**Background**

We run a fleet of two-armed service robots that fetch, carry and open things in offices and laboratories. They work among cupboards, handles and tools made for people, and their two-jaw grippers fail at too many of these. We need a five-finger dexterous robot hand, the left one first. We mount, run and repair the robots ourselves, so a hand has to be mendable in our own workshop. We need 2,000 left hands a year.

**Goals**

- Pinch small things between thumb and index finger, wrap round a handle, point, and count on the fingers.
- Press with 20 N at any fingertip.
- Hold a smooth 3 kg object between fingers and palm.
- Carry 8 kg on any one digit, out to its fingertip pad, powered or not, without harm.
- Keep hold of an object when the power fails. A person must then be able to free it with hand tools.
- Open or close fully, unloaded, within 1 s.
- Report touch at all five fingertips and in the palm.
- Let a failed finger be changed with hand tools, without taking the other digits apart.

**Constraints**

- Everything sits beyond the arm's flange, which follows ISO 9409-1-31.5-4-M5.
- At most 230 mm from flange to fingertips, and a palm at most 95 mm wide, thumb aside.
- At most 700 g, with whatever joins it to the flange.
- The arm supplies 24 V, 40 W lasting and 3 A for short peaks, and talks CAN FD. Its lead ends in a four-pin push-pull plug, size 0B.
- No other cable may show outside the hand.
- Dry indoor use. Dust and the odd drip must not stop the electronics.

---

**What one finger has to carry**

Two lines of the brief pull against each other: 8 kg on one digit with the power off, and a human-sized hand that lives on 40 W. I start with the number of motors. A hand that wraps and pinches needs two joints in each finger and three in the thumb, eleven in all. A small 24 V motor that can do the work draws 0.27 A lasting, so eleven would take 11 × 0.27 × 24 = 71 W. One motor for all four fingers would save power, but then the hand can neither point nor count. Six motors take 39 W: one for each finger and two for the thumb. The outer joints follow through linkages.

The first finger link is 46 mm long and the tip 32 mm. The outer joint turns 0.77 times as fast as the knuckle, so a force on the pad, 25 mm past the outer joint, works at the knuckle with a lever of 25 + 46 cos 27° + 0.77 × 25 = 85 mm. Thus 20 N asks 1.7 N m and 78 N asks 6.6 N m. The thumb is longer and asks about 1.9 and 7.4 N m.

**Holding without current**

Spur or bevel gears would be efficient, but they run backwards, so each axis would need a brake. A brake that closes when the power fails draws current whenever it is open, and the motors already use the whole 40 W. I choose a worm, which holds by itself.

The worm has one start, module 0.6 and a pitch diameter of 6 mm; its wheel is a sector of a 26-tooth gear. The tangent of the lead angle is 0.6/6 = 0.1. Teeth, thrust collar and bushes together lock from a friction of 0.3/(3.3 + 2.0 + 0.7) = 0.05, and I expect 0.08 to 0.11 with the grease. The price is efficiency, which I take as 30 %. The bought 12 mm gearmotor gives 0.28 N m at peak and 0.092 lasting, so a joint gets 0.28 × 26 × 0.3 = 2.2 N m and 0.7 N m. The full 20 N is therefore a short squeeze, after which the worm holds. Lasting torque gives 8 N.

Under 8 kg the worm is pushed along its axis with 6.6/0.0078 = 850 N. That must not reach the motor. A ground collar on the worm bears on a threaded bronze adjuster at 850/9.5 = 89 MPa, and the adjuster also sets 0.02 mm of end play. A slot and tang pass only torque from the gearmotor. I estimate about 820 MPa in a wheel tooth, too much for bronze, so worm and wheel are both hardened 42CrMo4, the worm chromed and the wheel phosphated. With 12,000 wheels a year I have them metal injection moulded, teeth included. The teeth wrap the worm on one side and run out straight on the other, so that they leave the mould.

All six drives share one bracket of 7075, sawn from an extruded bar with a round back and milled. It is 12.8 mm wide, hardly more than the motor. At the closest finger pitch, 19.5 mm, the knuckle ears are 18 mm wide and 1.3 mm stays free between the pin heads.

**The bar in the finger**

A cord could drive the outer joint, but it would run over radii of 4 to 5 mm at more than 400 N, and its stretch would become play at the tip. I use a crossed bar of 1.5 mm spring steel. It pulls with 78 × 25/4.45 = 438 N as the finger stands and 484 N when shut. It has to step 3.1 mm sideways, from beside the wheel to the middle of the tip, and is 6.5 mm wide there because the step bends it.

The finger links and tips are die-cast A380, with draft and with the bores reamed afterwards. The finger covers are moulded PA6-GF30 and carry studded rubber pads.

**A thumb that brings its own motor**

The swing drive lies across the lower palm, under the finger motors. If the bend motor sat in the palm too, its drive would have to cross the swing axis. I put it inside the thumb link, so only wires cross. A milled 7075 carrier joins the two axes, 20 mm apart.

With these link lengths thumb and index meet end to end, not pad to pad. Each tip therefore ends in a flat slanted by 24°, with a sensor cell and rubber over a metal nose.

The thumb's root loads the frame hardest. I could make the shells carry the drives, but then every repair would disturb the gears. Instead one die-cast A380 frame holds the five drives in the palm, and the thumb with the sixth, and the shells only cover it. The post under the thumb flares to 22 mm where it enters the cross bar.

**Skin, wires and wrist**

The palm shell and side cover are die-cast, the back shell and knuckle cover moulded in PC-ABS. The knuckles stay open. A nylon comb and a ledge of the palm shell roof the drive board below them, and both boards are to be coated, which the model doesn't specify yet. A silicone boot with three pleats closes the thumb's root.

Each fingertip lead runs inside the finger past both joints, is clamped by a fork of the cover and snaps into the comb. The thumb's leads cross its bend and swing axes in a braid. The encoders sit behind the motors; if their counts are lost, the axes home gently onto metal stops.

A turned 6061 sleeve joins the frame to an adapter with the ISO pattern. The adapter is bolted to the arm first; the hand then slides over it and is held by three radial M2.5 screws. A loose acrylic ring dresses the wrist on a bench stand.

**Assembly and repair**

Bushes are bonded and cured first, so that their bores keep their size. Each finger is built complete with its drive, set on two dowels in the frame and held by two M2 screws. The thumb follows, then comb, boards, wrist, shells and boot. To change a finger I snap the boot's lip out, take off the shells and knuckle cover, unplug the palm sensor and the finger's two leads, free one of these from the comb and undo two screws.

To free a grip, two screws release the knuckle cover and a screwdriver turns the finger's worm. The thumb's worms are turned by a notched star, 360/8/26 = 1.7° a notch. That is slow, and needs the boot's cuff lifted for the bend, or the knuckle cover and then the back shell off for the swing.

**Against the brief**

- 20 N at a fingertip: met on paper, 1.7 and 1.9 N m against 2.2. The 30 % efficiency is to be tested.
- 3 kg in the grip: four tips at 20 N, two faces and a friction of 0.4 give 64 N against 29 N. Met on paper; to be tested on smooth objects.
- 8 kg on a finger: to be tested. On paper the bar bears about 330 MPa of its 1,000, but a single wheel tooth about 820, and the edge of the bar's pin seat in the 7075 bracket about 360.
- 8 kg on the thumb: not met as drawn. I estimate 140 to 150 MPa in the post, where the casting yields at 160, and a small spot on its seat rib yields. The thumb's bar sees up to 450 N and yields at 540, and a wheel tooth bears about 920 MPa. This is a load to hold now and then, not to repeat; to be tested. The brief sets no such limit, so before release the post, its seat rib and the thumb's bar must be made stronger, until none of them comes near yielding. That does not relieve the wheel tooth, so the test must repeat the load. Where the added metal can go has still to be worked out: the post stands between the swing drive and the boot's lip, its rib in the boot's window, and the bar runs 0.2 mm from the bracket and about 0.4 mm from the link's wall, with the tip's touch lead crossing beside it.
- Holding without power: to be tested under the arm's vibration. Release with hand tools: met.
- Closing in 1 s: met on paper; the longest travel, 101° at 120°/s, takes 0.84 s. That is the thumb's swing, and the boot's drag on it is to be tested.
- Pointing and counting: met, with a motor for each finger.
- Pinching and wrapping: to be tested. The flats are small, and in some poses the controller must stop the thumb before it meets palm or finger.
- Touch: met, with five tip sensors and one in the palm.
- Changing a finger: met. The thumb is worse: its boot is glued to the link, so a thumb repair may cost a boot.
- Size: met, about 201 mm of the 230 from the flange with the fingers open, and 82 mm of the 95 in width.
- Mass: my budget was 523 g with adapter and ring. The pieces add up to about 600 g: over my budget, inside the 700 g. To be weighed.
- Supply: met only if the controller shares it out. Six drives at lasting torque and the electronics take 39 + 1 = 40 W, and about 43 W or 1.8 A with losses, so the controller must trim. All six at peak would ask 5.3 A, so it lets three tighten at a time, 2.7 A.
- Flange and plug: met, with holes for four M5 screws on a 31.5 mm circle, a 20 mm spigot and a four-pin socket of size 0B.
- CAN FD: not shown. Its two lines are wired to the drive board, but the transceiver has still to be specified and the bus tried with the arm.
- Hidden cables: not quite met. None runs outside the hand, but the thin touch leads can be seen in the open knuckles. I ask the buyer whether that may stay, because a skin over each knuckle would drag on the finger and wear; without a yes, the leads must be hidden before release. The model has neither this change nor the stronger thumb yet: it still shows the leads open in the knuckles, and the post, seat rib and thumb's bar as weak as reckoned above.
- Dust and drips: to be tested.

Three more things worry me. The life of the steel worm pair is untried: before release its wear must be tested, and the fatigue of a wheel tooth at 820 to 920 MPa worked out. And backlash and end play give (0.04 + 0.02)/7.8 × 85 = 0.65 mm at a fingertip, before the play of the pins. The boot's lower back corner may stretch by three quarters with swing and bend both at their ends.

design.py (build123d, millimetres) builds the pieces and their assembly, and ends with product, the parts list, where each made piece names the folder of its shop programs. Its other words: bodies: what moves as one, the first standing still; joins: how the copies of a body hold; joints: a tree, each at 0 in the pose drawn; stops: copies that meet at the end of a range; loops: pins that close a linkage; couples: gears, screws, belts and cables; order: each copy with the way it comes from, and how far; show: about six seconds of the product at work; stands: false if it is held, hung or bolted down; mounted: what a wall, door or bench holds; slings: cloth or cord fast to two bodies; bends: pressed aside as the other moves; carries: the load of its use; yearly: how many are made in a year; spec: the ratings, loads, sizes and flows of such a product; drives: what moves each axis; tools: tool points with their payload; harnesses: wires and cables with their ends, holds and runs, cut to length. Part 1 of 3:

FILE: design.py
"""Left five-finger robot hand: eleven joints, six worm drives, 24 V, CAN FD."""

import functools
import math
from bisect import bisect
from itertools import accumulate, pairwise

from build123d import *


# An outline is a list of corners (u, v) or (u, v, radius).
DRAFT = 1.2  # degrees, on most cast and moulded faces; some have only about half of it
STOCK = 0.4  # left on cast faces that are milled
GRIND = 0.08  # left on moulded faces that are ground
BOND = 0.02  # play of a seat that is set in retaining compound
SEAM = 0.15  # between neighbouring covers
PITCH = {1.6: 0.35, 2: 0.4, 2.5: 0.45}  # coarse threads
CLEAR = {1.6: 1.8, 2: 2.4, 2.5: 2.9}  # clearance holes
HEAD = {1.6: 3, 2: 3.8}  # cap screw heads
SUNK = 2.24  # countersunk head, in diameters
POINT = 140  # drill point, degrees

# Skeleton
FINGER_X = {"index": -30, "middle": -7, "ring": 12.5, "little": 32}
KNUCKLE_Z = 126
LINK_L = 46
FINGER_LEAN = 4  # as the finger stands, toward the palm
FINGER_TRAVEL = 90
FINGER_STOP, THUMB_STOP = -7, -1  # where the joints open onto their stops
TIP_LEAN = 27  # fingertip, to its link
SWING_AT = (-19, -12, 59)
SWING_TRAVEL = 100
BEND_OUT, BEND_FRONT = 20, 10  # bend axis from swing axis
BEND_TRAVEL = 70  # in some poses the thumb meets the palm (unswung, at 60) or a finger first, and the controller must stop it
THUMB_RISE = 20
THUMB_PIVOT = (-2, -58)  # tip joint from bend axis
THUMB_TIP_LEAN = 29

# Worm set. A drive's frame: x along the joint, y toward the worm, z away from the motor
MODULE, TEETH, PRESSURE, BACKLASH = 0.6, 26, 25, 0.07  # chrome and phosphate take 0.03 of the backlash
WORM_D = 6
LEAD = math.pi * MODULE
WORM_Y = (WORM_D + MODULE * TEETH) / 2
WORM_TIP, WORM_ROOT = WORM_D + 2 * MODULE, WORM_D - 2.4 * MODULE
WORM_GROOVE = LEAD / 2 - (WORM_D - WORM_ROOT) * math.tan(math.radians(PRESSURE))  # width at the root
WORM_HALF, WORM_BEVEL, JOURNAL_BEVEL = 4.2, 0.8, 0.3
COLLAR_D, THRUST_Z = 4.8, -9.7  # the collar takes the thrust of the grip to the adjuster
WORM_BUSH = (3, 5, 3)  # its face takes the thrust of opening
WORM_NECK, UPPER_Z = 4.4, 4.9
ADJUSTER_D, ADJUSTER_PITCH, ADJUSTER_L, SPANNER_HOLE, SPANNER_CIRCLE = 10, 0.5, 3, 1.3, 6.8
END_PLAY = 0.02  # the adjuster is screwed home in thread lock, and backed off 15 degrees
TANG_T, TANG_L = 1.6, 2.8
RELEASE_W, RELEASE_DEPTH, RELEASE_HOLE = 0.6, 0.9, 3.2  # with the knuckle cover off, a screwdriver turns a finger's worm and frees the grip
# From the side it turns a star, through a port: the bend's under the boot's cuff, the swing's under the back shell. A notch opens 1.7 degrees
STAR_D, STAR_Z, STAR_NOTCHES, NOTCH_D, NOTCH_CIRCLE = 8.6, (-8.6, -7.1), 8, 2, 8.2
PORT_W, PORT_FLOOR, PORT_HALF = 3, 13.8, 3.5
WHEEL_W, PLATE_R = 4.2, 7
THROAT_D, RIM_D, THROAT_RISE = MODULE * (TEETH + 2), 17.2, (0.4, 1.2)
GAP_CREST = WORM_D / 2 + 1.15 * MODULE  # root of the wheel, from the axis of the worm
GAPS = [90 + (k - 1.5) * 360 / TEETH for k in range(11)]  # no teeth in front, where the leads pass
ARM_T, ARM_SCREW, ARM_THREAD = 2.4, 14, 6.2  # a finger's wheel has an arm, screwed to a rib of the link
WHEEL_ARM = [(9, -3.2, 3), (11.5, -ARM_T, 1), (16.5, -ARM_T, 0.5), (16.5, 0), (8.7, 0, 0.8)]
SOLE, SOLE_SCREW, SOLE_THREAD = 8.4, -4.2, 5.4  # the thumb's wheels have a sole, screwed to the web of the carrier
WHEEL_SOLE = [(1, -6.3, 3), (SOLE, -6.3, 0.3), (SOLE, 5.5, 0.3)]

# Hinges. No compound goes near a running fit: each pin is pushed in greased, and only the land under its head is tight
PIN_D, SMALL_PIN_D, PIN_PRESS, PIN_PLAY = 3, 2, 0.02, 0.03
PIN_SEAT, PIN_LAND, PIN_WELL = 3.02, 1.1, (4.8, 0.5)  # bore of ears and wheels; the wells sink the heads at the drives
PIN_HEAD, PIN_SCREW = (4.5, 0.6), (1.6, 3)  # the screw seats on the pin, and leaves the ears free
ANCHOR_L, ANCHOR_JOURNAL, ANCHOR_SEAT, ANCHOR_BEVEL = 4, 1.55, 3.5, 0.15
ANCHOR_HEAD = (4.3, 0.35)  # it stops the press, and the ear of the link shuts it in
BUSH_SEAT, BUSH_L, BUSH_FLANGE, BUSH_BEVEL = 4, 2.3, (4.5, 0.3), 0.15  # bonded and cured beforehand, so that the bore keeps its size
KNUCKLE_FLANGE, SIDE_PLAY = (4.6, 0.5), 0.05  # the bushes of a drive centre the wheel by their ends, and the fork by their flanges

# Gearmotor, origin at its shoulder
MOTOR_D, REDUCER_L, MOTOR_L, ENCODER_L = 12, 11, 22, 3
NOSE_D, NOSE_L, NOSE_FLAT, SET_SCREW = 10.5, 3, 4.75, (1.6, 4)  # a set screw (height, length) on the pilot's flat holds and clocks it
SHAFT_D = 5

# Knuckle bracket
CHEEK_IN, CHEEK_OUT = 4, 6.4
FORK_IN, FORK_OUT = CHEEK_OUT + KNUCKLE_FLANGE[1] + SIDE_PLAY, 9  # the ears that turn on it
KNUCKLE_BUSH_L = CHEEK_OUT - WHEEL_W / 2 - SIDE_PLAY
BRACKET_BASE, BRACKET_TOP = -16, 8.9
FOOT_Y, FOOT_BACK, FOOT_Z = 1, 4.5, (-24, -8.3)
BRACKET_STOPS = [(6.3, BRACKET_TOP), (4.64, 8.33, 3), (2, 8.33)]  # lands for the thumb's bend and swing
BRACKET_NOSE = [*BRACKET_STOPS, (-0.5, 5.3, 3), (-4, 3, 3), (-8, 2.6, 1.5), (-8, -4.4, 3), (-1, FOOT_Z[1])]
BRACKET_NAPE = [(18, 3), (15.2, BRACKET_TOP)]
SLOT_STEPS, SLOT_CORNER = ((CHEEK_IN, -9.2, 14, 5.1), (CHEEK_IN, -7.5, 14, 6.8), (3.3, -7.5, 6.1, 7.6)), 2.6  # half width, from, to, floor
FOOT_SCREWS, FOOT_THREAD = [(-3.8, -12.5), (3.8, -12.5)], 3.8
HEEL_SCREWS = [(x, -20.5) for x, _ in FOOT_SCREWS]  # a second pair, in the thumb's link; the swing drive takes the lower one
FOOT_DOWELS, DOWEL_DEPTH = [(0, -20.5), (0, -11.5)], 3.2  # the two clock it within 0.3 degrees

# Crossed four-bars: pins as (radius, degrees from y) about their joints
FINGER_ANCHOR, FINGER_CRANK = (4.6, 56), (5.3, 157)
THUMB_ANCHOR, THUMB_CRANK = (6, 139), (6, 33)
BAR_T, BAR_W, BAR_BEND, EYE_R = 1.5, 2.8, 6, 2.1
BAR_LANE, JOGGLE = 3.1, (20, 29.5)  # the finger's bar steps from beside the wheel to the middle
# The pull bends it at the joggle, so it is widest there; the wheel's greased face and a spacer take the side thrust of its eyes
FINGER_BOW = [(4.5, -0.7, 3.2), (10, -0.2, 3.8), (18, 0, 6.5), (29, -0.6, 6.5), (38.5, -0.5, 4.6)]  # between the eyes: along, aside, width
FINGER_NECK = 2 * EYE_R  # it runs into the crank's eye at the eye's full width
THUMB_BOW = [(5.5, 0.1, BAR_W), (11, -0.8, 3.8), (21, -0.3, 6), (40, 0, 6), (54, 0, 3)]  # a strut, widest at its joggle: 78 N on the pad gives 360 N, and it yields at 540
THUMB_LANE, THUMB_JOGGLE = 7.35, (29, 43)
SPACER_D, SPACER_BORE, SPACER_L = 3.5, 2.1, 3.05

# First finger link: rows of z, half width, back, corner radius
LINK_ROWS = [(-6, FORK_OUT, 10, 4), (4, FORK_OUT, 10, 4), (10, 8, 9.4, 4), (55, 8, 3.8, 2.5)]
LINK_ROOM = [(8, 6.6, 8.3, 2.7), (44, 6.6, 3.8, 1.5)]
LINK_FORKS = (6.65, 9.2, 43.3)  # half gap, top of the lower fork, foot of the upper
KNUCKLE_EAR, JOINT_EAR, FORK_CORNER = 5.5, 6, 0.5
RIM_START, RIM_SLOPE, RIM_L = (-5.5, 11), 3.5, 33  # the face that the cover lies on
LINK_BACK = [(7.4, -5.2, 5), (7.4, 6), (11, 9), (11, 43), (4.6, 47), (2, 53.6, 0.8)]
LINK_RIB = [(-STOCK, 8), (10, 8), (10, 20), (5.5, 16.6), (-STOCK, 16.3)]
LINK_BULKHEAD = [(-7, 3.4), (-2.12, 3.4, 0.6), (-1.97, -4), (1.97, -4), (2.15, 5.6, 0.9), (4.3, 5.6, 0.9), (4.5, 0.2, 0.6), (7, 0.2), (7, 10), (-7, 10)]  # leaves lanes for wires and coupler
COVER_W, COVER_T, COVER_TOP = 15.6, 1, 1.7
COVER_LANDS = ((19.2, 20.7), (21.5, RIM_L))
APRON, ARCH_R, ARCH_CROWN = (6.45, -2.8, 3.5), 5.5, 0.6  # half width, from, to
COVER_SCREWS, COVER_BOSS, COVER_THREAD = [(-3, 24.5), (3, 24.5)], 1.3, 4.3
LEAD_FORK, FORK_W, FORK_T, FORK_NOTCH = (-2.3, 12.3, -12.4), 3.8, 1.5, (1.4, 1.2)  # the cover's fork clamps the lead to the link's floor
FINGER_PAD, THUMB_PAD = (14.4, 17.6, 0.9), (13.6, 23, 1.2)
FINGER_PAD_Y, THUMB_PAD_Z = 10.1, -41
STUD_D, STUD_H, STUD_PITCH = 1.3, 0.25, 2.2

# Fingertip, z from the joint to the tip: rows of z, half width, depth
TIP_ROWS = [(6.6, 7.6, 6.3), (12, 7.6, 6.4), (19, 7.4, 5.6), (25, 7, 4.3), (29, 6.5, 3), (31.2, 5.4, 2), (32, 3.8, 1.4)]
TIP_PAD_ROWS = [(9.5, 4, 1.2), (11, 6.6, 2.3), (14, 7.5, 3), (19, 7.4, 3.3), (25, 7, 3), (29, 6.5, 2.3), (31.2, 5.4, 1.4), (32, 3.8, 0.9)]
TIP_HUB, TIP_CAP, TIP_FULLNESS = 3.6, 29, 3.5
# Thumb and finger pinch end to end. The pad wraps round each end, and its slanted flat lies over the sensor's end cell and the metal nose
PINCH_SLANT, TIP_NOSE, NOSE_DROP, CELL_T, CELL_END, PINCH_RUBBER = 24, (27.9, 29.7), 1, 0.3, 2, 1.2
TIP_ROOT = [(3.55, -0.6), (4.8, 7.5), (0, 7.5)]
TIP_ROOF = [(2.3, -1.2), (3.5, 7), (3.5, 10), (2, 12), (2, 27.7)]
THUMB_TIP_ROWS = [(-12, 7.6, 15.3), (0, 7.6, 18.6), (5, 7.6, 19.4), (8, 7.6, 17.8), (19, 7.4, 9.6), (25, 7, 5.6), *TIP_ROWS[-3:]]
THUMB_HEEL = [(22, -15.5), (12.5, -9.1), (5.6, 1.3), (5.6, 6.3, 4.5), (-1, 6.6)]  # edge of the tip's wide part
THUMB_TIP_VENT = 19
THUMB_HOLLOW = [(12.9, -14), (17.7, 5), (4, 23), (2, 23.4)]
SENSOR = (7.4, 2, 12.2, 27.4)  # width, thickness, from, to
TIP_SCREW, TIP_THREAD = (1.7, 13.8), 4.8  # one in each side of a fingertip; they centre its sensor

# Thumb link, in the bend drive's frame
THUMB_WALL, THUMB_TOP, THUMB_RIM, THUMB_CORNER, THUMB_EAR, THUMB_WELL = 1.3, -7, 13, 2.6, 4.8, 3
THUMB_ROWS = [(2, 10.2, 18.7, 4.5), (-27, 10.2, 18.7, 4.5), (-54, 8.3, 18.3, 5), (-66, 8.3, 18.3, 5)]  # z, half width, back, its corner
THUMB_NEAR = [(-7, -6.5), (5, -6), (13, -1)]
THUMB_FAR = (13, -55.6)
THUMB_WEB, THUMB_NOTCH = (-9.2, -52.8), (-8.4, -6.35, -14, 0.9)  # ends of the wall under the pad, and its notch over the coupler
THUMB_RIBS = ((-15.4, -9.4), (-23.4, -17.6))  # seats of the bracket
THUMB_VENTS, VENT_W, VENT_Z = (-3.5, 0, 3.5), 1.2, (-29, -19)
THUMB_SADDLE, SADDLE_Y = (-9.2, -5.7, -21, -19), 13.7  # wedges the braided leads between wall and reducer
THUMB_GROOVE = (-33, 0.7, 0.3)  # z, width, depth
THUMB_SCREWS, THUMB_TAB = [(3.9, -25.2), (7.9, -22.8)], (6.5, 1.7, 7.4)  # tab: inner face, end, width

# Thumb carrier, in the swing drive's frame
CARRIER_WEB, CARRIER_WELL = (SOLE, BEND_OUT - SOLE), 2
CARRIER_Y, CARRIER_EARS = (-19, 3.8), ((-BEND_FRONT - FORK_OUT, -BEND_FRONT - FORK_IN), (-1.8, 0.6))
CARRIER_SWING_EAR = [(3.8, -3.6, 3.6), (3.8, 11.6), (-19, 11.6), (-19, 10.2), (-12, 8.4, 4), (-1.7, -3.6, 3.6)]
CARRIER_CORNERS = [[(-9, -12.5), (-3.8, -19), (-9, -19)], [(9, -12.5), (6, -19), (9, -19)]]
CARRIER_BEND_EAR = [(-3.8, 11.6), (6, 11.6), (6, 23.6, 4), (-3.8, 23.6, 4)]
CARRIER_STOP = (-7.6, 13.63)  # inner edge and top of the ledge that the bend opens onto

# Palm: rows of z, left, right, front, back, fullness (back, front)
PARTING, SHELL_WALL = 3, 1.3
PALM_ROWS = [
    (33, -23, 22, -23, 22.5, (2, 2)),
    (38, -30, 27, -23, 22.5, (2.3, 2.3)),
    (44, -36, 32, -22.5, 22.5, (2.7, 2.7)),
    (51, -40, 36, -22, 23, (3.1, 3.1)),
    (59, -41, 38.5, -21, 23, (3.5, 3.7)),
    (69, -41, 40.5, -18.5, 23, (4, 4.6)),
    (78, -41, 41, -15.4, 23, (4.2, 4.7)),
    (84, -41, 41, -17.2, 23, (4.2, 4.8)),
    (97, -41, 41, -16, 23, (4.2, 5.6)),
    (110, -41, 41, -15, 23, (4.2, 6)),
    (116, -41, 41, -13, 22.8, (4.2, 6)),
    (121, -41, 41, -10.5, 22.3, (4.2, 6)),
]
KNUCKLE_ROWS = [
    (126, -39.8, 41, -10, 21.5, (4.8, 6)),
    (131, -39.1, 41, -10, 20.4, (6.2, 6)),
    (134.5, -38.9, 40.9, -10, 19, (7.6, 6)),
    (137, -38.4, 40.4, -10, 17, (8, 6)),
]
PALM_Z = (34.1, 120)
KNUCKLE_SEAM = [(10.4, 140), (9.8, 119), (15, 113.5), (26, 113), (26, 140)]
KNUCKLE_ROOF = (135.4, 136.5)  # inside and outside, at its open edge
PALM_PAD, PALM_PAD_AT, PALM_PAD_SLOPE = (54, 25, 2.5), (0, -14.5, 96.5), 4.4  # width, height, corner; middle of the recess's floor
PALM_PAD_T, FILM_T, FILM_CHIP = 1.2, 0.4, 1.8
FILM_TAIL = (-20, 4, 7, 4)  # slot for the palm sensor's plug
SIDE_SCREW = (-1.5, 107)
BEZEL_SCREW, BEZEL_SEAT, BEZEL_FOOT = (8, 63), -20.5, -16.8  # x and z; y under its head, and where shell and frame meet
SIDE_COVER = (-27, 9.5, 70)  # it lies left of, before and below this corner
BOSS_D, BOSS_THREAD, WELL_FLOOR = 4.4, 5.5, 1.6
SHELL_JOIN, SIDE_JOIN = (22, 45.5), (-33, 57)  # screws from the back

# Thumb boot: rows of x, bottom, top, back, front, fullness, widest line
BOOT_ROWS = [
    (-54, 43.3, 73.3, 10.2, 33.6, (5.5, 5.5), 22),
    (-46, 40.2, 72, 9.7, 33.6, (5, 5), 21.5),
    (-41.5, 38.5, 73.5, 9.4, 34.2, (4.4, 5), 20.5),
    (-37, 37, 74.3, 5, 34.5, (3.9, 5), 17.5),
    (-30, 35.3, 74.6, 1, 34.8, (3.6, 5), 15),
    (-19, 34.8, 73.8, 1, 33.3, (3.2, 5), 15),
    (-8, 35.5, 72.3, 4, 30, (2.8, 5), 16.5),
    (-2, 38.5, 70.5, 7, 27.3, (2.6, 5), 17.5),
    (2.8, 44, 66.5, 10, 24, (2.5, 5), 18.5),
    (4.6, 50, 62, 13, 21.3, (2.5, 5), 19),
]
BOOT_WALL, BOOT_FOLD, BOOT_STRETCH, BOOT_LIFT = 0.7, 2.2, 0.3, 0.3
BOOT_CREASES, BOOT_VENT, VENT_D = (-44, -38.5, -29, -18, -7), (-38.5, -29.5, 66), 1.6
# Pleats round the back hold the length that the swing takes: x, bottom and top of the crest, and of the valley after it
PLEATS = [(-49.6, 40.6, 73, 41.4, 70.7), (-46.1, 39.2, 73, 41.2, 69.5), (-42.6, 37.6, 74.2, 40.4, 68.3)]
PLEAT_PITCH, PLEAT_W, VALLEY_W, PLEAT_Y, VALLEY_Y = 3.5, 2.4, 1.2, -4.5, -10.3
BOOT_SEAT, BOOT_FACING = (-19, -13, 55), (-0.23, -1, 0.09)
BOOT_WINDOW = [(-32.3, 46, 5), (0.8, 38.5, 14), (0.8, 69.5, 12), (-32.3, 70.3, 3)]
BOOT_LIP = [(-34, 45, 7.5), (1.5, 37.6, 14.7), (1.5, 70.2, 12.7), (-34, 72, 4.7)]
BOOT_HOOK, BOOT_HOOK_T = [(-36.8, 52, 2), (-32.3, 50), (-32.3, 68.5), (-36.8, 68, 2)], 2  # behind the side cover, where the swing pulls
BOOT_RECESS = [(-50, 30), (-8.5, 30), (5.2, 44, 18), (5.2, 72.6, 12), (-29, 75.8, 10), (-50, 92)]
BOOT_RIM, BOOT_BEAD = [(-13, 35), (12.5, 35, 18), (12.5, 78, 18), (-26, 79)], ((1, -2), (-0.3, 2.2), (-2.6, 3.7))  # bead: outward, forward

# Palm frame
FRAME_FRONT = -2
BEAM, HAUNCH_Y = (-37, 38, 100.5, 117), 4.5  # it is thicker between the seats
SPAR_X, SPAR_FOOT, SPAR_KNEE, SPAR_TOP = (-18.5, 22.25), 13, 70, 117
SPAR_W = (4.5, 4.5, 3.2)  # at foot, knee and top
SPAR_SIDE = [(8.5, 31), (19, 51), (19, 64), (16.3, 68.6), (16.2, 75), (7.5, 118)]
SPAR_NOTCH = [(-3, 50.8), (5.6, 52.3, 5.5), (5.6, 65.7, 5.5), (-3, 67.2)]
CROSS_Z, CROSS_W, CROSS_BAR = (27, 33.5), 7, (-3.5, 10.5)
POST = [(-3.5, 32), (3, 32), (11.5, 50), (11.5, 65.3, 2), (-9.9, 65.3, 2), (-9.9, 53.2), (-3.5, 46)]
# The post's root flares into the cross bar, which takes the thumb's moment: half width, flanks from the front, and one half in plan
ROOT_HALF = 11
ROOT_FLANKS = [(ROOT_HALF, 33.2), (6.5, 34, 4), (7, 42), (-3.3, 40), (-6, 34, 6), (-ROOT_HALF, 33.2)]
ROOT_PLAN = [(ROOT_HALF, FRAME_FRONT), (ROOT_HALF, -3), (5.5, -5, 6), (3, -12)]
POST_T, POST_Y, POST_STEP, SEAT_HALF = 3, SWING_AT[1] + FOOT_Y, [(-7.6, 41.5, 5), (-8.4, 50.5), (-10.6, 52)], 6.6
POST_FRONT, POST_RIB, POST_RIB_Y = [(-14.9, 53.5), (-13.9, 66)], [(2.4, 38), (5.6, 38), (11.3, 50), (11.3, 62), (5, 62), (4, 59), (4, 53), (2.4, 50)], -16.2
SEAT_RIB, SEAT_RIB_Y, SEAT_RIB_ROOT = [(-4.4, 48.2), (-3.4, 48.2), (-1, 52), (-1, 59), (-3.2, 63), (-4.6, 63), (-4.6, 53), (-6, 52), (-6, 50)], -17.2, 0.5  # it stands in the boot's window
LIP_ROOM, LIP_ROOM_Y = [(-2, 62.2), (4.5, 62.2), (6.4, 66), (-4.7, 66)], -13.4  # for the boot's lip
POST_HEEL = POST_Y - POST_FRONT[0][0]  # grip of the swing bracket's third screw, which is sunk to clear the boot's lip
TIE_BAR, TIE_BAR_Y = [(-2, 42), (-2, 44.4), (-9, 44.4), (-9, 45.2), (-10.4, 45.2), (-10.4, 42)], -11.2  # for the thumb's leads
HEAT_BAR = (85.7, 90.7)
LUG, LUG_THREAD = (5, 39.45), 3.4  # section and reach of the lugs for the side screws
BACK_SCREWS = ((72, 16.5), (99.5, 12))  # z, and y of the boss's end
KNUCKLE_SCREWS = (116.8, 15.5)

# Boards
BOARD_AT, BOARD_T, BOARD_HOLE = (0, -4.3, 93.5), 1.2, 2.2
BOARD = [(-33.5, -17.5, 1), (36.5, -17.5, 1), (36.5, 17.5, 1.5), (-36.5, 17.5, 1.5), (-36.5, -7.5, 3)]
BOARD_SCREWS = [(x, z) for x in SPAR_X for z in (-14, 14)]
MOTOR_PLUGS = {"index": -27.5, "middle": -10, "swing": 1.9, "ring": 13.8, "little": 30.6, "bend": -4}  # x on the board
TOUCH_PLUGS = {"index": -32, "middle": -12.6, "ring": 12, "little": 29, "palm": -24.7}
MOTOR_PLUG_Y, TOUCH_PLUG_Y, POWER_PLUG = -14.25, 12.1, (27, 2.6)
PIGTAIL, INLET = (9.9, 9.9), (-8.8, 8.8)  # on the wrist board
GAP_PAD = (68, 4.4, 1.5)  # the bridges squeeze it to 1.2
WRIST_BOARD, WRIST_BOARD_T, WRIST_BOARD_SCREWS = 36, 1.6, [(-8, 0), (8, 0)]

# Lead comb: it roofs the drive board, and grips the fingers' leads between knuckle and plug. A ledge of the palm shell laps its slots
LEAD_LANE = -3.1
COMB_X = [(x + LEAD_LANE + TOUCH_PLUGS[name]) / 2 for name, x in FINGER_X.items()]
COMB_Y, COMB_Z, COMB_T = -5.8, 115.5, 1.5
COMB_EDGE = [(39.1, FRAME_FRONT), (38.2, -7.4, 5), (33.6, -10.1, 9), (23, -10.7)]
SHELL_LEDGE = [(-20, 117), (-7.2, 117.3), (-7.2, 118), (-20, 128)]
COMB_EYE, COMB_THROAT, COMB_LUG, COMB_SCREW_Z = 1.3, 1.05, (5.6, 1.4, 4), 113.5

# Wrist
WRIST_D, WRIST_BORE, SLEEVE_H, COLLAR_H = 45, 41, 26, 8
SPIGOT_D, SPIGOT_BORE, SPIGOT_H = 41.5, 39, 7.6
LEDGE_BORE, LEDGE_H = 36.6, 1.5  # the frame stands on this ledge, and the sleeve's shoulder on the adapter
KEY_Y, KEY_SLOT, DOWEL_L = 5.5, 2.04, 6  # a dowel in each clocks it in a slot of the sleeve
SLIP, EDGE, SINK = 0.05, 0.3, 0.1
COLLAR_SCREW_Z, ADAPTER_SCREW_Z, RADIAL_THREAD = 30, 5, 7
FRAME_KEY, ADAPTER_KEY = (19.6, KEY_Y, COLLAR_SCREW_Z), (21.4, KEY_Y, ADAPTER_SCREW_Z)  # outer ends of the dowels
COLLAR_SCREWS, ADAPTER_SCREWS = (0, 90, 180, 270), (0, 180, 270)
SOCKET_Z, SOCKET_Y, SOCKET_FACE = 17, 21.7, 11
SOCKET_D, SOCKET_PITCH, SOCKET_FLATS, SOCKET_THREAD, SOCKET_L, SOCKET_PLAY = 9, 0.6, 8.2, 9, 19.5, 0.1  # size 0B push-pull socket, EGG.0B
SOCKET_NUT = (11, 2)  # across flats, thick
NUT_SEAT = (19.6, 13, 6, 23.8)  # y and width of the flat under the nut, cutter, top
SOCKET_PINS = [(1.1, 1.1), (-1.1, 1.1), (-1.1, -1.1), (1.1, -1.1)]
ADAPTER_FACE, ADAPTER_FLOOR, ADAPTER_H, ADAPTER_BORE = 2, 4.6, 10, 17  # the heads of the arm's screws stay below the sleeve's shoulder
ISO_CIRCLE, ISO_HOLE, ISO_HEAD, ISO_PILOT, ISO_PIN = 31.5, 5.5, 10, 20, 5  # ISO 9409-1-31.5-4-M5
STAND_D, STAND_BORE, STAND_H = 69, 47.5, 8  # it lifts past the socket, clear of the adapter's screws

SIDE, FRONT, PLAN = Plane.YZ, Plane.XZ, Plane.XY
UPRIGHT = Plane((0, 0, 0), x_dir=(0, 0, 1), z_dir=(0, 1, 0))
RIM = Plane(Pos(0, *RIM_START) * Rot(90 + RIM_SLOPE, 0, 0))
FRAME_FACE = FRONT.offset(-FRAME_FRONT)
SEAT = Plane(BOOT_SEAT, z_dir=BOOT_FACING)
TIP_END = Plane(Pos(0, 0, TIP_NOSE[1]) * Rot(PINCH_SLANT, 0, 0))
PAD_FLOOR = Plane(Pos(PALM_PAD_AT) * Rot(90 - PALM_PAD_SLOPE, 0, 0))
LEAN = math.tan(math.radians(DRAFT))
UP = (Align.CENTER, Align.CENTER, Align.MIN)
DOWN = (Align.CENTER, Align.CENTER, Align.MAX)


def polar(radius, degrees, about=(0, 0)):
    return about[0] + radius * math.cos(math.radians(degrees)), about[1] + radius * math.sin(math.radians(degrees))


ANCHOR_AT = polar(*FINGER_ANCHOR)
JOINT_AT = polar(LINK_L, 90 + FINGER_LEAN)
CRANK_AT = polar(FINGER_CRANK[0], FINGER_CRANK[1] + FINGER_LEAN, JOINT_AT)
TIP_CRANK = polar(FINGER_CRANK[0], FINGER_CRANK[1] - TIP_LEAN)
TIP_PROW = [(0, TIP_NOSE[0]), *(polar(along, PINCH_SLANT, (0, TIP_NOSE[1])) for along in (CELL_END, -NOSE_DROP))]
THUMB_ANCHOR_AT, THUMB_CRANK_AT = polar(*THUMB_ANCHOR), polar(*THUMB_CRANK, THUMB_PIVOT)
THUMB_TIP_CRANK = polar(THUMB_CRANK[0], -THUMB_CRANK[1] - THUMB_TIP_LEAN)
CARRIER_ANCHOR = polar(THUMB_ANCHOR[0], THUMB_ANCHOR[1] - THUMB_RISE - 180, (0, BEND_OUT))
FINGER_BAR_L, THUMB_BAR_L = math.dist(ANCHOR_AT, CRANK_AT), math.dist(THUMB_ANCHOR_AT, THUMB_CRANK_AT)
JOINT_PIN_L, KNUCKLE_PIN_L, THUMB_PIN_L = 2 * LINK_ROWS[-1][1], 2 * (FORK_OUT - PIN_WELL[1]), CARRIER_EARS[1][1] - CARRIER_EARS[0][0] - 2 * PIN_WELL[1]
PORT_Z = ((sum(STAR_Z) - PORT_W) / 2, (sum(STAR_Z) + PORT_W) / 2)
WORM_FOOT = THRUST_Z - ADJUSTER_L - TANG_L
WORM_TOP = UPPER_Z + WORM_BUSH[2]
PILOT_END, THREAD_END = BRACKET_BASE + NOSE_L + 0.2, THRUST_Z + 1.5 * ADJUSTER_PITCH
MOTOR_END = BRACKET_BASE - REDUCER_L - MOTOR_L - ENCODER_L


# ---------------------------------------------------------------- features


def outline(plane, corners):
    with BuildSketch() as flat:
        area = sum(a[0] * b[1] - a[1] * b[0] for a, b in zip(corners, corners[1:] + corners[:1]))
        Polygon(*[c[:2] for c in corners[:: 1 if area > 0 else -1]], align=None)
        for u, v, radius in (c for c in corners if len(c) > 2 and c[2]):
            fillet(flat.vertices().sort_by_distance((u, v, 0))[0], radius)
    return plane * flat.sketch.face()


def box(u0, u1, v0, v1, radius=0):
    return [(u0, v0, radius), (u1, v0, radius), (u1, v1, radius), (u0, v1, radius)]


def grown(corners, by):
    """An anticlockwise outline, moved outward."""
    out = []
    for before, corner, after in zip(corners[-1:] + corners[:-1], corners, corners[1:] + corners[:1]):
        a, b = (Vector(q[1] - p[1], p[0] - q[0]).normalized() for p, q in ((before, corner), (corner, after)))
        point = Vector(corner[:2]) + (a + b) * (by / (1 + a.dot(b)))
        out.append((point.X, point.Y, corner[2] + by * math.copysign(1, a.cross(b).Z) if len(corner) > 2 and corner[2] else 0))
    return out


def across(corners, x0, x1, mode=Mode.ADD):
    """Extrudes an outline in y and z along x."""
    return extrude(outline(SIDE.offset(x0), corners), amount=x1 - x0, mode=mode)


def drawn(plane, corners, *levels, flare=-LEAN, mode=Mode.ADD):
    """An outline drawn out of its plane to one side or both, with draft."""
    return loft([outline(plane.offset(h), grown(corners, flare * abs(h))) for h in sorted({0, *levels})], ruled=True, mode=mode)


def turned(profile, plane=PLAN, mode=Mode.ADD):
    """Revolves corners (radius, height) about the plane's normal."""
    return revolve(plane * outline(FRONT, profile), Axis(plane.origin, plane.z_dir), mode=mode)


def bore(at, along, d, depth):
    turned(box(0, d / 2, 0, depth), Plane(at, z_dir=along), Mode.SUBTRACT)


def reamed(at, along, d, depth, lead_in, lead_out=0):
    """A through hole with chamfered mouths."""
    far = [(d / 2, depth - lead_out), (d / 2 + lead_out + 0.1, depth + 0.1)] if lead_out else [(d / 2, depth + 0.1)]
    turned([(0, -0.1), (d / 2 + lead_in + 0.1, -0.1), (d / 2, lead_in), *far, (0, depth + 0.1)], Plane(at, z_dir=along), Mode.SUBTRACT)


def tap_drill(d, depth):
    """Diameter and full depth of the drilled hole under a thread."""
    return round(d - PITCH[d], 2), depth + 1.6 * PITCH[d]


def tapped(at, along, d, depth):
    core, deep = tap_drill(d, depth)
    point = core / 2 / math.tan(math.radians(POINT / 2))
    turned([(0, -0.3), (d / 2, -0.3), (d / 2, depth), (core / 2, depth), (core / 2, deep), (0, deep + point)], Plane(at, z_dir=along), Mode.SUBTRACT)


def dowel_hole(at, along, depth):
    """A blind reamed hole, with its drilled pilot below."""
    seat, pilot = (SMALL_PIN_D + PIN_PLAY) / 2, SMALL_PIN_D / 2 - 0.1
    turned([(0, 0), (seat, 0), (seat, depth), (pilot, depth), (pilot, depth + 0.57), (0, depth + 0.9)], Plane(at, z_dir=along), Mode.SUBTRACT)


def countersunk(at, along, d, depth):
    mouth, hole = SUNK * d / 2, CLEAR[d] / 2
    turned([(0, -0.5), (mouth + 0.5, -0.5), (hole, mouth - hole), (hole, depth), (0, depth)], Plane(at, z_dir=along), Mode.SUBTRACT)


def post(x, z, y_end, y_root, d, mode=Mode.ADD):
    """A round boss or core pin along y, d across at its free end."""
    length = abs(y_root - y_end)
    return turned([(0, 0), (d / 2, 0), (d / 2 + length * LEAN * 1.5, length), (0, length)], Plane((x, y_end, z), z_dir=(0, y_root - y_end, 0)), mode)


def section(x, y0, y1, z0, z1, n, mid, side, steps=16):
    """The outline across X: y0 to y1 wide at height mid, z0 to z1 high; n above and below: 2 an ellipse, 6 nearly square."""
    y, half, edges = (y0 + y1) / 2, (y1 - y0) / 2, []
    for high, power in list(zip((z1 - mid, z0 - mid), n))[side < 0 : 2 - (side > 0)]:
        lean = min(1.5 * LEAN * abs(high), 0.6 * half)
        turns = [k * math.pi / 400 for k in range(401)]
        rise = [abs(math.sin(t)) ** (2 / power) if 0 < k < 400 else 0 for k, t in enumerate(turns)]
        fine = [(y + (half - lean * r) * math.copysign(abs(math.cos(t)) ** (2 / power), math.cos(t)), mid + high * r) for t, r in zip(turns, rise)]
        run = [0, *accumulate(math.dist(a, b) for a, b in zip(fine, fine[1:]))]
        spots = [(bisect(run, s := run[-1] * k / steps) - 1, s) for k in range(1, steps)]
        points = [fine[0], *([a + (b - a) * (s - run[i]) / (run[i + 1] - run[i]) for a, b in zip(fine[i], fine[i + 1])] for i, s in spots), fine[-1]]
        ways = [Vector(0, -lean, way * high).normalized() * (run[-1] / steps) for way in (1, -1)]
        edges.append(Edge.make_spline([Vector(x, *p) for p in points], ways, parameters=list(range(steps + 1)), scale=False))
    return Wire(edges + [Edge.make_line((x, y0, mid), (x, y1, mid))] * abs(side))


def even(rows, count):
    """Rows at even steps, on curves that pass through the given ones and never overshoot them."""
    flat = [(*r[:5], *r[5], r[6]) for r in rows]
    steps = [math.hypot(b[0] - a[0], max(abs(v - u) for u, v in zip(a[1:5], b[1:5]))) for a, b in zip(flat, flat[1:])]
    rates = [[(v - u) / h for u, v in zip(a, b)] for a, b, h in zip(flat, flat[1:], steps)]
    slopes = [rates[0], *([2 * p * q / (p + q) if p * q > 0 else 0 for p, q in zip(a, b)] for a, b in zip(rates, rates[1:])), rates[-1]]
    out = []
    for i in range(count):
        s, k = i * sum(steps) / (count - 1), 0
        while k < len(steps) - 1 and s > steps[k]:
            s, k = s - steps[k], k + 1
        t, h = s / steps[k], steps[k]
        r = [(1 + 2 * t) * (1 - t) ** 2 * a + t * (1 - t) ** 2 * h * p + t * t * (3 - 2 * t) * b + t * t * (t - 1) * h * q for a, b, p, q in zip(flat[k], flat[k + 1], slopes[k], slopes[k + 1])]
        out.append((*r[:5], (r[5], r[6]), r[7]))
    return out


def within(rows, wall):
    """The rows of the room inside a wall."""
    near = [(rows[max(k - 1, 0)], rows[min(k + 1, len(rows) - 1)]) for k in range(len(rows))]
    return [(r[0], *(r[i] + wall * math.hypot(1, (b[i] - a[i]) / (b[0] - a[0])) * (1 if i % 2 else -1) for i in range(1, 5)), *r[5:]) for r, (a, b) in zip(rows, near)]


def skin(rows, plane, side=0):
    """A smooth solid through even rows; side 1 or -1 gives what lies above or below their widest line."""
    return Solid.make_loft([plane * section(*r, side) for r in rows])


# ---------------------------------------------------------------- drive module


def make_worm():
    root, tip, bevel = WORM_ROOT / 2, WORM_TIP / 2, JOURNAL_BEVEL
    journal, collar, neck, (low, high) = (WORM_BUSH[0] - PIN_PLAY) / 2, COLLAR_D / 2, WORM_NECK / 2, STAR_Z
    flank = (tip + 0.2 - root) * math.tan(math.radians(PRESSURE))
    gap = outline(FRONT, [(root, -WORM_GROOVE / 2), (tip + 0.2, -WORM_GROOVE / 2 - flank), (tip + 0.2, WORM_GROOVE / 2 + flank), (root, WORM_GROOVE / 2)])
    with BuildPart() as groove:
        with BuildLine() as path:
            Helix(LEAD, LEAD, WORM_D / 2)
        sweep(gap, path.line, is_frenet=True)
    with BuildPart() as worm:
        turned(
            [(0, WORM_FOOT), (journal - bevel, WORM_FOOT), (journal, WORM_FOOT + bevel), (journal, THRUST_Z), (collar, THRUST_Z)]
            + [(collar, low), (STAR_D / 2, low), (STAR_D / 2, high), (neck, high), (neck, -WORM_HALF)]
            + [(tip, WORM_BEVEL - WORM_HALF), (tip, WORM_HALF - WORM_BEVEL)]
            + [(neck, WORM_HALF), (neck, UPPER_Z), (journal, UPPER_Z), (journal, WORM_TOP - bevel), (journal - bevel, WORM_TOP), (0, WORM_TOP)]
        )
        for turn in range(-3, 3):
            add(groove.part.moved(Pos(0, 0, turn * LEAD)), mode=Mode.SUBTRACT)
        with BuildSketch(PLAN.offset(low)):
            with PolarLocations(NOTCH_CIRCLE / 2, STAR_NOTCHES):
                Circle(NOTCH_D / 2)
        extrude(amount=high - low, mode=Mode.SUBTRACT)
        for way in (1, -1):  # flats of the driving tang
            across(box(way * TANG_T / 2, way * 3, WORM_FOOT - 1, WORM_FOOT + TANG_L - 0.1), -3, 3, Mode.SUBTRACT)
        across(box(-RELEASE_W / 2, RELEASE_W / 2, WORM_TOP - RELEASE_DEPTH, WORM_TOP + 1), -3, 3, Mode.SUBTRACT)
    return worm.part


def tooth_gap(level):
    """The gap that the worm leaves as it rolls through the wheel, in a plane beside the middle. Below its widest place each flank runs out straight."""
    pitch, lean, screw = MODULE * TEETH / 2, math.tan(math.radians(PRESSURE)), LEAD / math.tau
    crest, floor = math.sqrt(GAP_CREST**2 - max(level, 0) ** 2) - min(level, 0) * LEAN / 2, WORM_Y - RIM_D / 2
    flanks = []
    for way in (-1, 1):
        z = max(level, way * screw / lean)
        flanks.append([])
        for reach in (crest + (floor - crest) * k / 4 for k in range(5)):  # from the worm's axis
            radius, depth = math.hypot(reach, z), reach - WORM_D / 2
            along = way * (LEAD / 4 + BACKLASH / 2 + (z - level) * LEAN / 2 + (WORM_D / 2 - radius) * lean) + screw * math.atan2(z, reach)
            touch = depth / (way * lean * reach / radius + screw * z / radius**2)
            flanks[-1].append(Vector(pitch - depth, touch).rotate(Axis.Z, math.degrees((along - touch) / pitch)))
    with BuildSketch() as gap:
        with BuildLine():
            for flank in flanks:
                Spline(flank)
            low, high = (flank[0] for flank in flanks)
            Spline(low, *[(low * (1 - t) + high * t).normalized() * (WORM_Y - crest) for t in (0.2, 0.8)], high)
            Line(*(flank[-1] for flank in flanks))
        make_face()
    return Pos(0, 0, level) * gap.sketch.face()


def sector(corners, moulded):
    """A plate with these corners and ten teeth. They are throated on one side, so that they leave the mould, and touch the worm along lines."""
    (first, middle, last), half, stock = GAPS[:: len(GAPS) // 2], WHEEL_W / 2, GRIND * moulded
    with BuildPart() as gap:
        loft([tooth_gap((WHEEL_W + 0.2) * k / 10) for k in range(-5, 6)])
    with BuildPart() as wheel:
        turned([(0, -half), (THROAT_D / 2, -half), *zip((THROAT_D / 2, RIM_D / 2), THROAT_RISE), (RIM_D / 2, half), (0, half)])
        for turn in GAPS:
            add(gap.part.rotate(Axis.Z, turn), mode=Mode.SUBTRACT)
        extrude(outline(PLAN, [(0, 0), *(polar(RIM_D, turn) for turn in (first, middle, last))]), amount=WHEEL_W, both=True, mode=Mode.INTERSECT)
        extrude(outline(PLAN, [polar(PLATE_R, last), *corners, polar(PLATE_R, first)]), amount=half, both=True)
        reamed((0, 0, -half), (0, 0, 1), PIN_SEAT - 2 * stock, WHEEL_W, EDGE + stock, EDGE + stock)
    return wheel.part


def make_worm_wheel(moulded=False):
    with BuildPart() as wheel:
        add(sector(WHEEL_ARM, moulded))
        if not moulded:
            bore((ARM_SCREW, 0, 0), (0, -1, 0), CLEAR[2], ARM_T)
    return wheel.part


def make_thumb_wheel(moulded=False):
    with BuildPart() as wheel:
        add(sector([(x + GRIND * (x == SOLE), *rest) for x, *rest in WHEEL_SOLE], moulded))
        if not moulded:
            split(bisect_by=SIDE.offset(SOLE), keep=Keep.BOTTOM)
            tapped((SOLE, SOLE_SCREW, 0), (-1, 0, 0), 2, SOLE_THREAD)
    return wheel.part


def make_knuckle_bracket():
    back, (through, blind) = WORM_Y + CHEEK_OUT, FOOT_DOWELS
    heel = [(FOOT_Y, FOOT_Z[1]), (FOOT_Y, FOOT_Z[0]), (FOOT_BACK, FOOT_Z[0]), (FOOT_BACK, BRACKET_BASE), (BRACKET_NAPE[0][0], BRACKET_BASE)]
    steps = [(NOSE_D, PILOT_END), (ADJUSTER_D, THREAD_END), (ADJUSTER_D - ADJUSTER_PITCH, UPPER_Z - 0.2), (WORM_BUSH[1], WORM_TOP + END_PLAY), (RELEASE_HOLE, BRACKET_TOP)]
    with BuildPart() as bracket:
        with BuildSketch(PLAN.offset(FOOT_Z[0])):
            add(outline(PLAN, box(-CHEEK_OUT, CHEEK_OUT, -10, WORM_Y)))
            with Locations((0, WORM_Y)):
                Circle(CHEEK_OUT)
        extrude(amount=BRACKET_TOP - FOOT_Z[0])
        across([*BRACKET_NOSE, *heel, *BRACKET_NAPE], -7, 7, Mode.INTERSECT)
        for half, start, end, floor in SLOT_STEPS:
            extrude(outline(FRONT.offset(-floor), box(-half, half, start, end, SLOT_CORNER)), amount=20, mode=Mode.SUBTRACT)
        for d, end in steps:
            bore((0, WORM_Y, BRACKET_BASE), (0, 0, 1), d, end - BRACKET_BASE)
        with BuildSketch(SIDE):  # port to the worm's star
            with Locations((back, sum(PORT_Z) / 2)):
                SlotOverall(2 * (back - PORT_FLOOR), PORT_W)
        extrude(amount=CHEEK_OUT, both=True, mode=Mode.SUBTRACT)
        bore((-7, 0, 0), (1, 0, 0), BUSH_SEAT, 14)
        bore((0, *ANCHOR_AT), (1, 0, 0), ANCHOR_SEAT, 7)
        bore((0, 0, BRACKET_BASE + SET_SCREW[0]), (0, 1, 0), 2, WORM_Y)
        bore((through[0], FOOT_Y, through[1]), (0, 1, 0), SMALL_PIN_D + PIN_PLAY, FOOT_BACK - FOOT_Y)
        dowel_hole((blind[0], FOOT_Y, blind[1]), (0, 1, 0), DOWEL_DEPTH)
        for x, z in FOOT_SCREWS:
            tapped((x, FOOT_Y, z), (0, 1, 0), 2, FOOT_THREAD)
        for x, z in HEEL_SCREWS:
            bore((x, FOOT_Y, z), (0, 1, 0), 2, FOOT_BACK - FOOT_Y)
    return bracket.part


def flanged_bush(length, flange, thick):
    inside, seat = (PIN_D + PIN_PLAY) / 2, (BUSH_SEAT - BOND) / 2
    with BuildPart() as bush:
        turned([(inside + BUSH_BEVEL, length), (inside, length - BUSH_BEVEL), (inside, -thick), (flange / 2, -thick), (flange / 2, 0), (seat, 0), (seat, length - BUSH_BEVEL), (seat - BUSH_BEVEL, length)])
    return bush.part


def make_pivot_bush():
    return flanged_bush(BUSH_L, *BUSH_FLANGE)


def make_knuckle_bush():
    return flanged_bush(KNUCKLE_BUSH_L, *KNUCKLE_FLANGE)


def make_worm_bush():
    inside, seat, length = WORM_BUSH
    with BuildPart() as bush:
        Cylinder((seat - BOND) / 2, length, align=UP)
        chamfer(bush.edges().sort_by(Axis.Z)[-1], EDGE)
        Hole(inside / 2)
    return bush.part


def make_thrust_adjuster():
    """The worm's lower bush, threaded outside: its face bears the worm's collar and sets the end play."""
    with BuildPart() as adjuster:
        Cylinder(ADJUSTER_D / 2, ADJUSTER_L, align=DOWN)
        chamfer(adjuster.edges().filter_by(GeomType.CIRCLE), EDGE)
        reamed((0, 0, 0), (0, 0, -1), WORM_BUSH[0], ADJUSTER_L, BUSH_BEVEL)
        with PolarLocations(SPANNER_CIRCLE / 2, 2):
            Hole(SPANNER_HOLE / 2)
    return adjuster.part


def hinge_pin(length):
    """Origin under the head, which seats on the first ear."""
    (head, high), land, shank = PIN_HEAD, (PIN_SEAT + PIN_PRESS) / 2, PIN_D / 2
    with BuildPart() as pin:
        turned([(0, -high), (head / 2 - EDGE, -high), (head / 2, EDGE - high), (head / 2, 0), (land, 0), (land, PIN_LAND), (shank, PIN_LAND), (shank, length - EDGE), (shank - EDGE, length), (0, length)])
        tapped((0, 0, length), (0, 0, -1), PIN_SCREW[0], PIN_SCREW[1] + 0.6)
    return pin.part


def make_joint_pin():
    return hinge_pin(JOINT_PIN_L)


def make_knuckle_pin():
    return hinge_pin(KNUCKLE_PIN_L)


def make_thumb_pin():
    return hinge_pin(THUMB_PIN_L)

def pin_seat(at, along, width):
    """The bore through both ears of a fork, with a well for a head at each end."""
    bore(at, along, PIN_SEAT, width)
    bore(at, along, *PIN_WELL)
    bore(Vector(at) + Vector(along) * width, -Vector(along), *PIN_WELL)


def make_coupler_spacer():
    with BuildPart() as spacer:
        Cylinder(SPACER_D / 2, SPACER_L)
        Hole(SPACER_BORE / 2)
    return spacer.part


def make_anchor_pin():
    journal, shank, bevel, (head, high) = SMALL_PIN_D / 2, (ANCHOR_SEAT + PIN_PRESS) / 2, ANCHOR_BEVEL, ANCHOR_HEAD
    with BuildPart() as pin:
        turned(
            [(0, 0), (journal - bevel, 0), (journal, bevel), (journal, ANCHOR_JOURNAL), (shank - bevel, ANCHOR_JOURNAL), (shank, ANCHOR_JOURNAL + bevel)]
            + [(shank, ANCHOR_L), (head / 2, ANCHOR_L), (head / 2, ANCHOR_L + high), (0, ANCHOR_L + high)]
        )
    return pin.part


def coupler(length, bow, joggle, step, neck=BAR_W):
    """A joggled bar, which bows round the bush of its knuckle."""
    line = [(0, 0, BAR_W), *bow, (length, 0, neck)]
    shift = BAR_T / 2 * math.tan(math.atan2(step, joggle[1] - joggle[0]) / 2)
    sides = [[(-3, way * BAR_T / 2), (joggle[0] + way * shift, way * BAR_T / 2, BAR_BEND + BAR_T * (way > 0)), (joggle[1] + way * shift, way * BAR_T / 2 - step, BAR_BEND + BAR_T * (way < 0)), (length + 3, way * BAR_T / 2 - step)] for way in (1, -1)]
    with BuildPart() as bar:
        with BuildSketch(PLAN.offset(2)):
            add(outline(PLAN, [(u, v - w / 2) for u, v, w in line] + [(u, v + w / 2) for u, v, w in line[::-1]]))
            with Locations((0, 0), (length, 0)):
                Circle(EYE_R)
                Circle((SMALL_PIN_D + PIN_PLAY) / 2, mode=Mode.SUBTRACT)
        extrude(amount=-10)
        extrude(outline(FRONT.offset(-5), sides[0] + sides[1][::-1]), amount=10, mode=Mode.INTERSECT)
    return bar.part


def make_finger_coupler():
    return coupler(FINGER_BAR_L, FINGER_BOW, JOGGLE, BAR_LANE, FINGER_NECK)


def make_thumb_coupler():
    return coupler(THUMB_BAR_L, THUMB_BOW, THUMB_JOGGLE, THUMB_LANE - BAR_LANE)


def sole_screws():
    """Mouth and direction of the screw of each wheel, in the carrier's web."""
    return [((0, SOLE_SCREW, CARRIER_WEB[1]), (0, 0, -1)), ((-SOLE_SCREW, -BEND_FRONT, CARRIER_WEB[0]), (0, 0, 1))]


def make_thumb_carrier():
    """Two forks at a right angle, and the web that both wheels stand on"""
    (near, far), (y0, y1), (inner, outer) = CARRIER_WEB, CARRIER_Y, CARRIER_EARS[1]
    with BuildPart() as carrier:
        across(CARRIER_SWING_EAR, -FORK_OUT, FORK_OUT)
        across(box(y0 - 1, y1 + 1, -6, near), -FORK_IN, FORK_IN, Mode.SUBTRACT)
        across(box(y0, inner, far, CARRIER_STOP[1]), -FORK_OUT, CARRIER_STOP[0])
        for corner in CARRIER_CORNERS:
            extrude(outline(PLAN, corner), amount=CARRIER_STOP[1], mode=Mode.SUBTRACT)
        for front, back in CARRIER_EARS:
            extrude(outline(FRONT.offset(-back), CARRIER_BEND_EAR), amount=back - front)
        pin_seat((FORK_OUT, 0, 0), (-1, 0, 0), 2 * FORK_OUT)
        pin_seat((0, outer, BEND_OUT), (0, -1, 0), outer - y0)
        bore((CARRIER_ANCHOR[0], outer, CARRIER_ANCHOR[1]), (0, -1, 0), ANCHOR_SEAT, outer - inner)
        for at, along in sole_screws():
            bore(at, along, CLEAR[2], far - near)
            bore(at, along, HEAD[2] + 0.3, CARRIER_WELL)
    return carrier.part


# ---------------------------------------------------------------- fingers


def channel(z, half, back, radius, flare):
    """A section of the first link, or of the room in it."""
    rim, top = half + 12 * flare, half - back * LEAN
    waist = [(half, 0)] * (flare < 0)
    return outline(PLAN.offset(z), [(-rim, -12), (rim, -12), *waist, (top, back, radius), (-top, back, radius), *[(-x, y) for x, y in waist]])


def link_forks(mode):
    gap, lower, upper = LINK_FORKS
    for z0, z1 in ((-10, lower), (upper, 60)):
        drawn(FRONT, box(-gap, gap, z0, z1, 0.5), -13, 13, flare=LEAN, mode=mode)


def link_room():
    with BuildPart() as room:
        loft([channel(*row, LEAN) for row in LINK_ROOM], ruled=True)
        link_forks(Mode.SUBTRACT)
    return room.part


def make_finger_link(cast=False):
    rim_end = polar(RIM_L, 90 + RIM_SLOPE, RIM_START)
    with BuildPart() as rib:  # leads the wheel's load into both side walls
        extrude(outline(PLAN, LINK_BULKHEAD), amount=20)
        across(LINK_RIB, -8, 8, Mode.INTERSECT)
    with BuildPart() as hollow:
        loft([channel(*row, LEAN) for row in LINK_ROOM], ruled=True)
        add(rib.part, mode=Mode.SUBTRACT)
        for x, along in COVER_SCREWS:  # bosses for the cover's screws
            x0, x1 = sorted((math.copysign(1.3, x), math.copysign(9, x)))
            seat = box(x0, x1, along - 2, along + 2)
            root = outline(RIM.offset(-COVER_BOSS), grown(seat, 12 * LEAN / 1.5)).moved(Pos(0, 12, 0))
            loft([outline(RIM.offset(-COVER_BOSS), seat), root], ruled=True, mode=Mode.SUBTRACT)
    with BuildPart() as link:
        loft([channel(*row, -LEAN) for row in LINK_ROWS], ruled=True)
        with BuildSketch(SIDE.offset(-10)):
            Circle(KNUCKLE_EAR)
            with Locations((0, LINK_L)):
                Circle(JOINT_EAR)
            add(outline(PLAN, [(0, -KNUCKLE_EAR), *LINK_BACK, polar(JOINT_EAR, 90 + TIP_LEAN, (0, LINK_L)), (0, rim_end[1] + 0.3), rim_end, RIM_START, (-KNUCKLE_EAR, 0)]))
        extrude(amount=20, mode=Mode.INTERSECT)
        add(hollow.part, mode=Mode.SUBTRACT)
        link_forks(Mode.SUBTRACT)
        if not cast:
            extrude(outline(FRONT, box(-FORK_IN, FORK_IN, -10, LINK_FORKS[1] - 0.1, FORK_CORNER)), amount=12, both=True, mode=Mode.SUBTRACT)
            across(box(-1, 0, LINK_RIB[0][1], LINK_RIB[2][1]), -CHEEK_IN, CHEEK_IN, Mode.SUBTRACT)  # seat of the wheel's arm
            tapped((0, 0, ARM_SCREW), (0, 1, 0), 2, ARM_THREAD)
            pin_seat((FORK_OUT, 0, 0), (-1, 0, 0), 2 * FORK_OUT)
            bore((-10, 0, LINK_L), (1, 0, 0), PIN_SEAT, 20)
            for spot in COVER_SCREWS:
                tapped(RIM.from_local_coords((*spot, -COVER_BOSS)), -RIM.z_dir, 1.6, COVER_THREAD)
    return link.part


def make_finger_cover():
    half, (wide, start, end) = COVER_W / 2, APRON
    with BuildPart() as cover:
        with BuildSketch():  # arches over the knuckle
            add(outline(PLAN, box(-wide, wide, start, end, 0.5)))
            with Locations((0, ARCH_CROWN - ARCH_R)):
                Circle(ARCH_R, mode=Mode.SUBTRACT)
        extrude(amount=-COVER_T)
        drawn(PLAN, box(-half, half, 1, RIM_L, 0.8), COVER_T)
        for y0, y1 in COVER_LANDS:
            drawn(PLAN.offset(COVER_T), box(0.05 - half, half - 0.05, y0, y1 - 0.05, 0.7), COVER_TOP - COVER_T, flare=-0.5)
        along = COVER_SCREWS[0][1]
        drawn(PLAN, box(-5.6, 5.6, along - 2.6, along + 2.6, 2), -COVER_BOSS)
        for x in (-6.6, 5.5):  # lips between the link's walls
            drawn(PLAN, box(x, x + 1.1, 3, 20), -1)
        (x, y, foot), (gap, deep) = LEAD_FORK, FORK_NOTCH
        drawn(PLAN, box(x - FORK_W / 2, x + FORK_W / 2, y - FORK_T / 2, y + FORK_T / 2), foot, flare=-LEAN * 0.6)
        drawn(PLAN.offset(foot), box(x - gap / 2, x + gap / 2, y - 1, y + 1), deep, mode=Mode.SUBTRACT)
        for spot in COVER_SCREWS:
            bore((*spot, -2), (0, 0, 1), CLEAR[1.6], 5)
            bore((*spot, COVER_TOP - 1.6), (0, 0, 1), HEAD[1.6] + 0.3, 2)
    return cover.part


def grip_pad(width, length, thick):
    rows, columns = int((length - 2.5) / (STUD_PITCH * 0.87)), int((width - 2.5) / STUD_PITCH)
    spots = [((i - (columns - j % 2) / 2) * STUD_PITCH, (j - rows / 2) * STUD_PITCH * 0.87, thick) for j in range(rows + 1) for i in range(columns + 1 - j % 2)]
    with BuildPart() as pad:
        drawn(PLAN, box(-width / 2, width / 2, -length / 2, length / 2, 1.2), thick, flare=-0.3)
        with Locations(*spots):
            Cone(STUD_D / 2, STUD_D / 2 - STUD_H, STUD_H, align=UP)
    return pad.part


def make_finger_pad():
    return grip_pad(*FINGER_PAD)


def make_thumb_pad():
    return grip_pad(*THUMB_PAD)


def tip_skin(rows, fullness, side):
    return skin(even([(z, -half, half, -depth, depth, (min(fullness, TIP_FULLNESS) if z >= TIP_CAP else fullness,) * 2, 0) for z, half, depth in rows], 18), UPRIGHT, side)


def tip_root(crank, corners, widest):
    """The cheeks that carry the joint's bushes and the coupler's pin."""
    turn = math.degrees(math.atan2(crank[1], crank[0]))
    spread = math.degrees(math.acos((TIP_HUB - EYE_R) / math.hypot(*crank)))
    with BuildPart() as root:
        with BuildSketch(SIDE.offset(-8)):
            Circle(TIP_HUB)
            with Locations(crank):
                Circle(EYE_R)
            add(outline(PLAN, [polar(TIP_HUB, turn - spread), polar(EYE_R, turn - spread, crank), polar(EYE_R, turn + spread, crank), polar(TIP_HUB, turn + spread)]))
            add(outline(PLAN, corners))
        extrude(amount=16)
        drawn(FRONT.offset(-widest), grown(box(-CHEEK_OUT, CHEEK_OUT, -10, 10), widest * LEAN), -8, widest + 6, mode=Mode.INTERSECT)
    return root.part


def tip_room(roof, half=CHEEK_IN):
    with BuildPart() as room:
        drawn(FRONT.offset(8), box(-half - 8 * LEAN, half + 8 * LEAN, -16, 28), -30)
        across([(-8, roof[0][1] - 0.5), *roof, (-8, roof[-1][1] + 0.5)], -6, 6, Mode.INTERSECT)
    return room.part


def finger_tip_room():
    return tip_room([(4, -5), (4, -1.3), *TIP_ROOF])


def thumb_tip_room():
    with BuildPart() as room:
        add(tip_room([(3.5, -8), *TIP_ROOF[2:]]))
        add(tip_room(THUMB_HOLLOW, CHEEK_IN - 0.7))
        add(tip_room([*THUMB_HOLLOW[:2], (13.9, 10)]))
    return room.part


def tip_nose():
    split(bisect_by=TIP_END, keep=Keep.BOTTOM)
    across([TIP_PROW[0], (0, TIP_NOSE[1]), TIP_PROW[2]], -SENSOR[0] / 2, SENSOR[0] / 2)


def end_cell():
    """The outside of the sensor's tongue, where it wraps the nose."""
    return [polar(CELL_T, 90 + PINCH_SLANT, TIP_PROW[1]), (*grown(TIP_PROW, CELL_T)[2][:2], CELL_T), (-CELL_T, TIP_NOSE[0] - 0.1), (-CELL_T, SENSOR[3] - 2), (0, SENSOR[3] - 2)]


def make_finger_tip(cast=False):
    with BuildPart() as tip:
        add(tip_skin(TIP_ROWS, TIP_FULLNESS, 1))
        tip_nose()
        add(tip_root(TIP_CRANK, [(0, 0), *TIP_ROOT, polar(EYE_R, 110, TIP_CRANK), TIP_CRANK], 0))
        add(finger_tip_room(), mode=Mode.SUBTRACT)
        if not cast:
            bore((-8, 0, 0), (1, 0, 0), BUSH_SEAT, 16)
            bore((-8, *TIP_CRANK), (1, 0, 0), SMALL_PIN_D - PIN_PRESS, 16)
            for way in (1, -1):
                tapped((way * TIP_ROWS[0][1], *TIP_SCREW), (-way, 0, 0), 2, TIP_THREAD)
    return tip.part


def make_thumb_tip(cast=False):
    with BuildPart() as tip:
        add(tip_skin(THUMB_TIP_ROWS, 6, 1))
        across([*THUMB_HEEL, (-1, 33), (22, 33)], -9, 9, Mode.INTERSECT)
        tip_nose()
        shoulder, foot = THUMB_HEEL[1]
        add(tip_root(THUMB_TIP_CRANK, [(0, 0), THUMB_TIP_CRANK, polar(EYE_R, -100, THUMB_TIP_CRANK), (shoulder, foot), (shoulder, 7.5), (0, 7.5)], shoulder))
        add(thumb_tip_room(), mode=Mode.SUBTRACT)
        post(0, THUMB_TIP_VENT, 5.5, 12, VENT_D, Mode.SUBTRACT)
        if not cast:
            bore((-8, 0, 0), (1, 0, 0), BUSH_SEAT, 16)
            bore((-8, *THUMB_TIP_CRANK), (1, 0, 0), SMALL_PIN_D - PIN_PRESS, 16)
    return tip.part
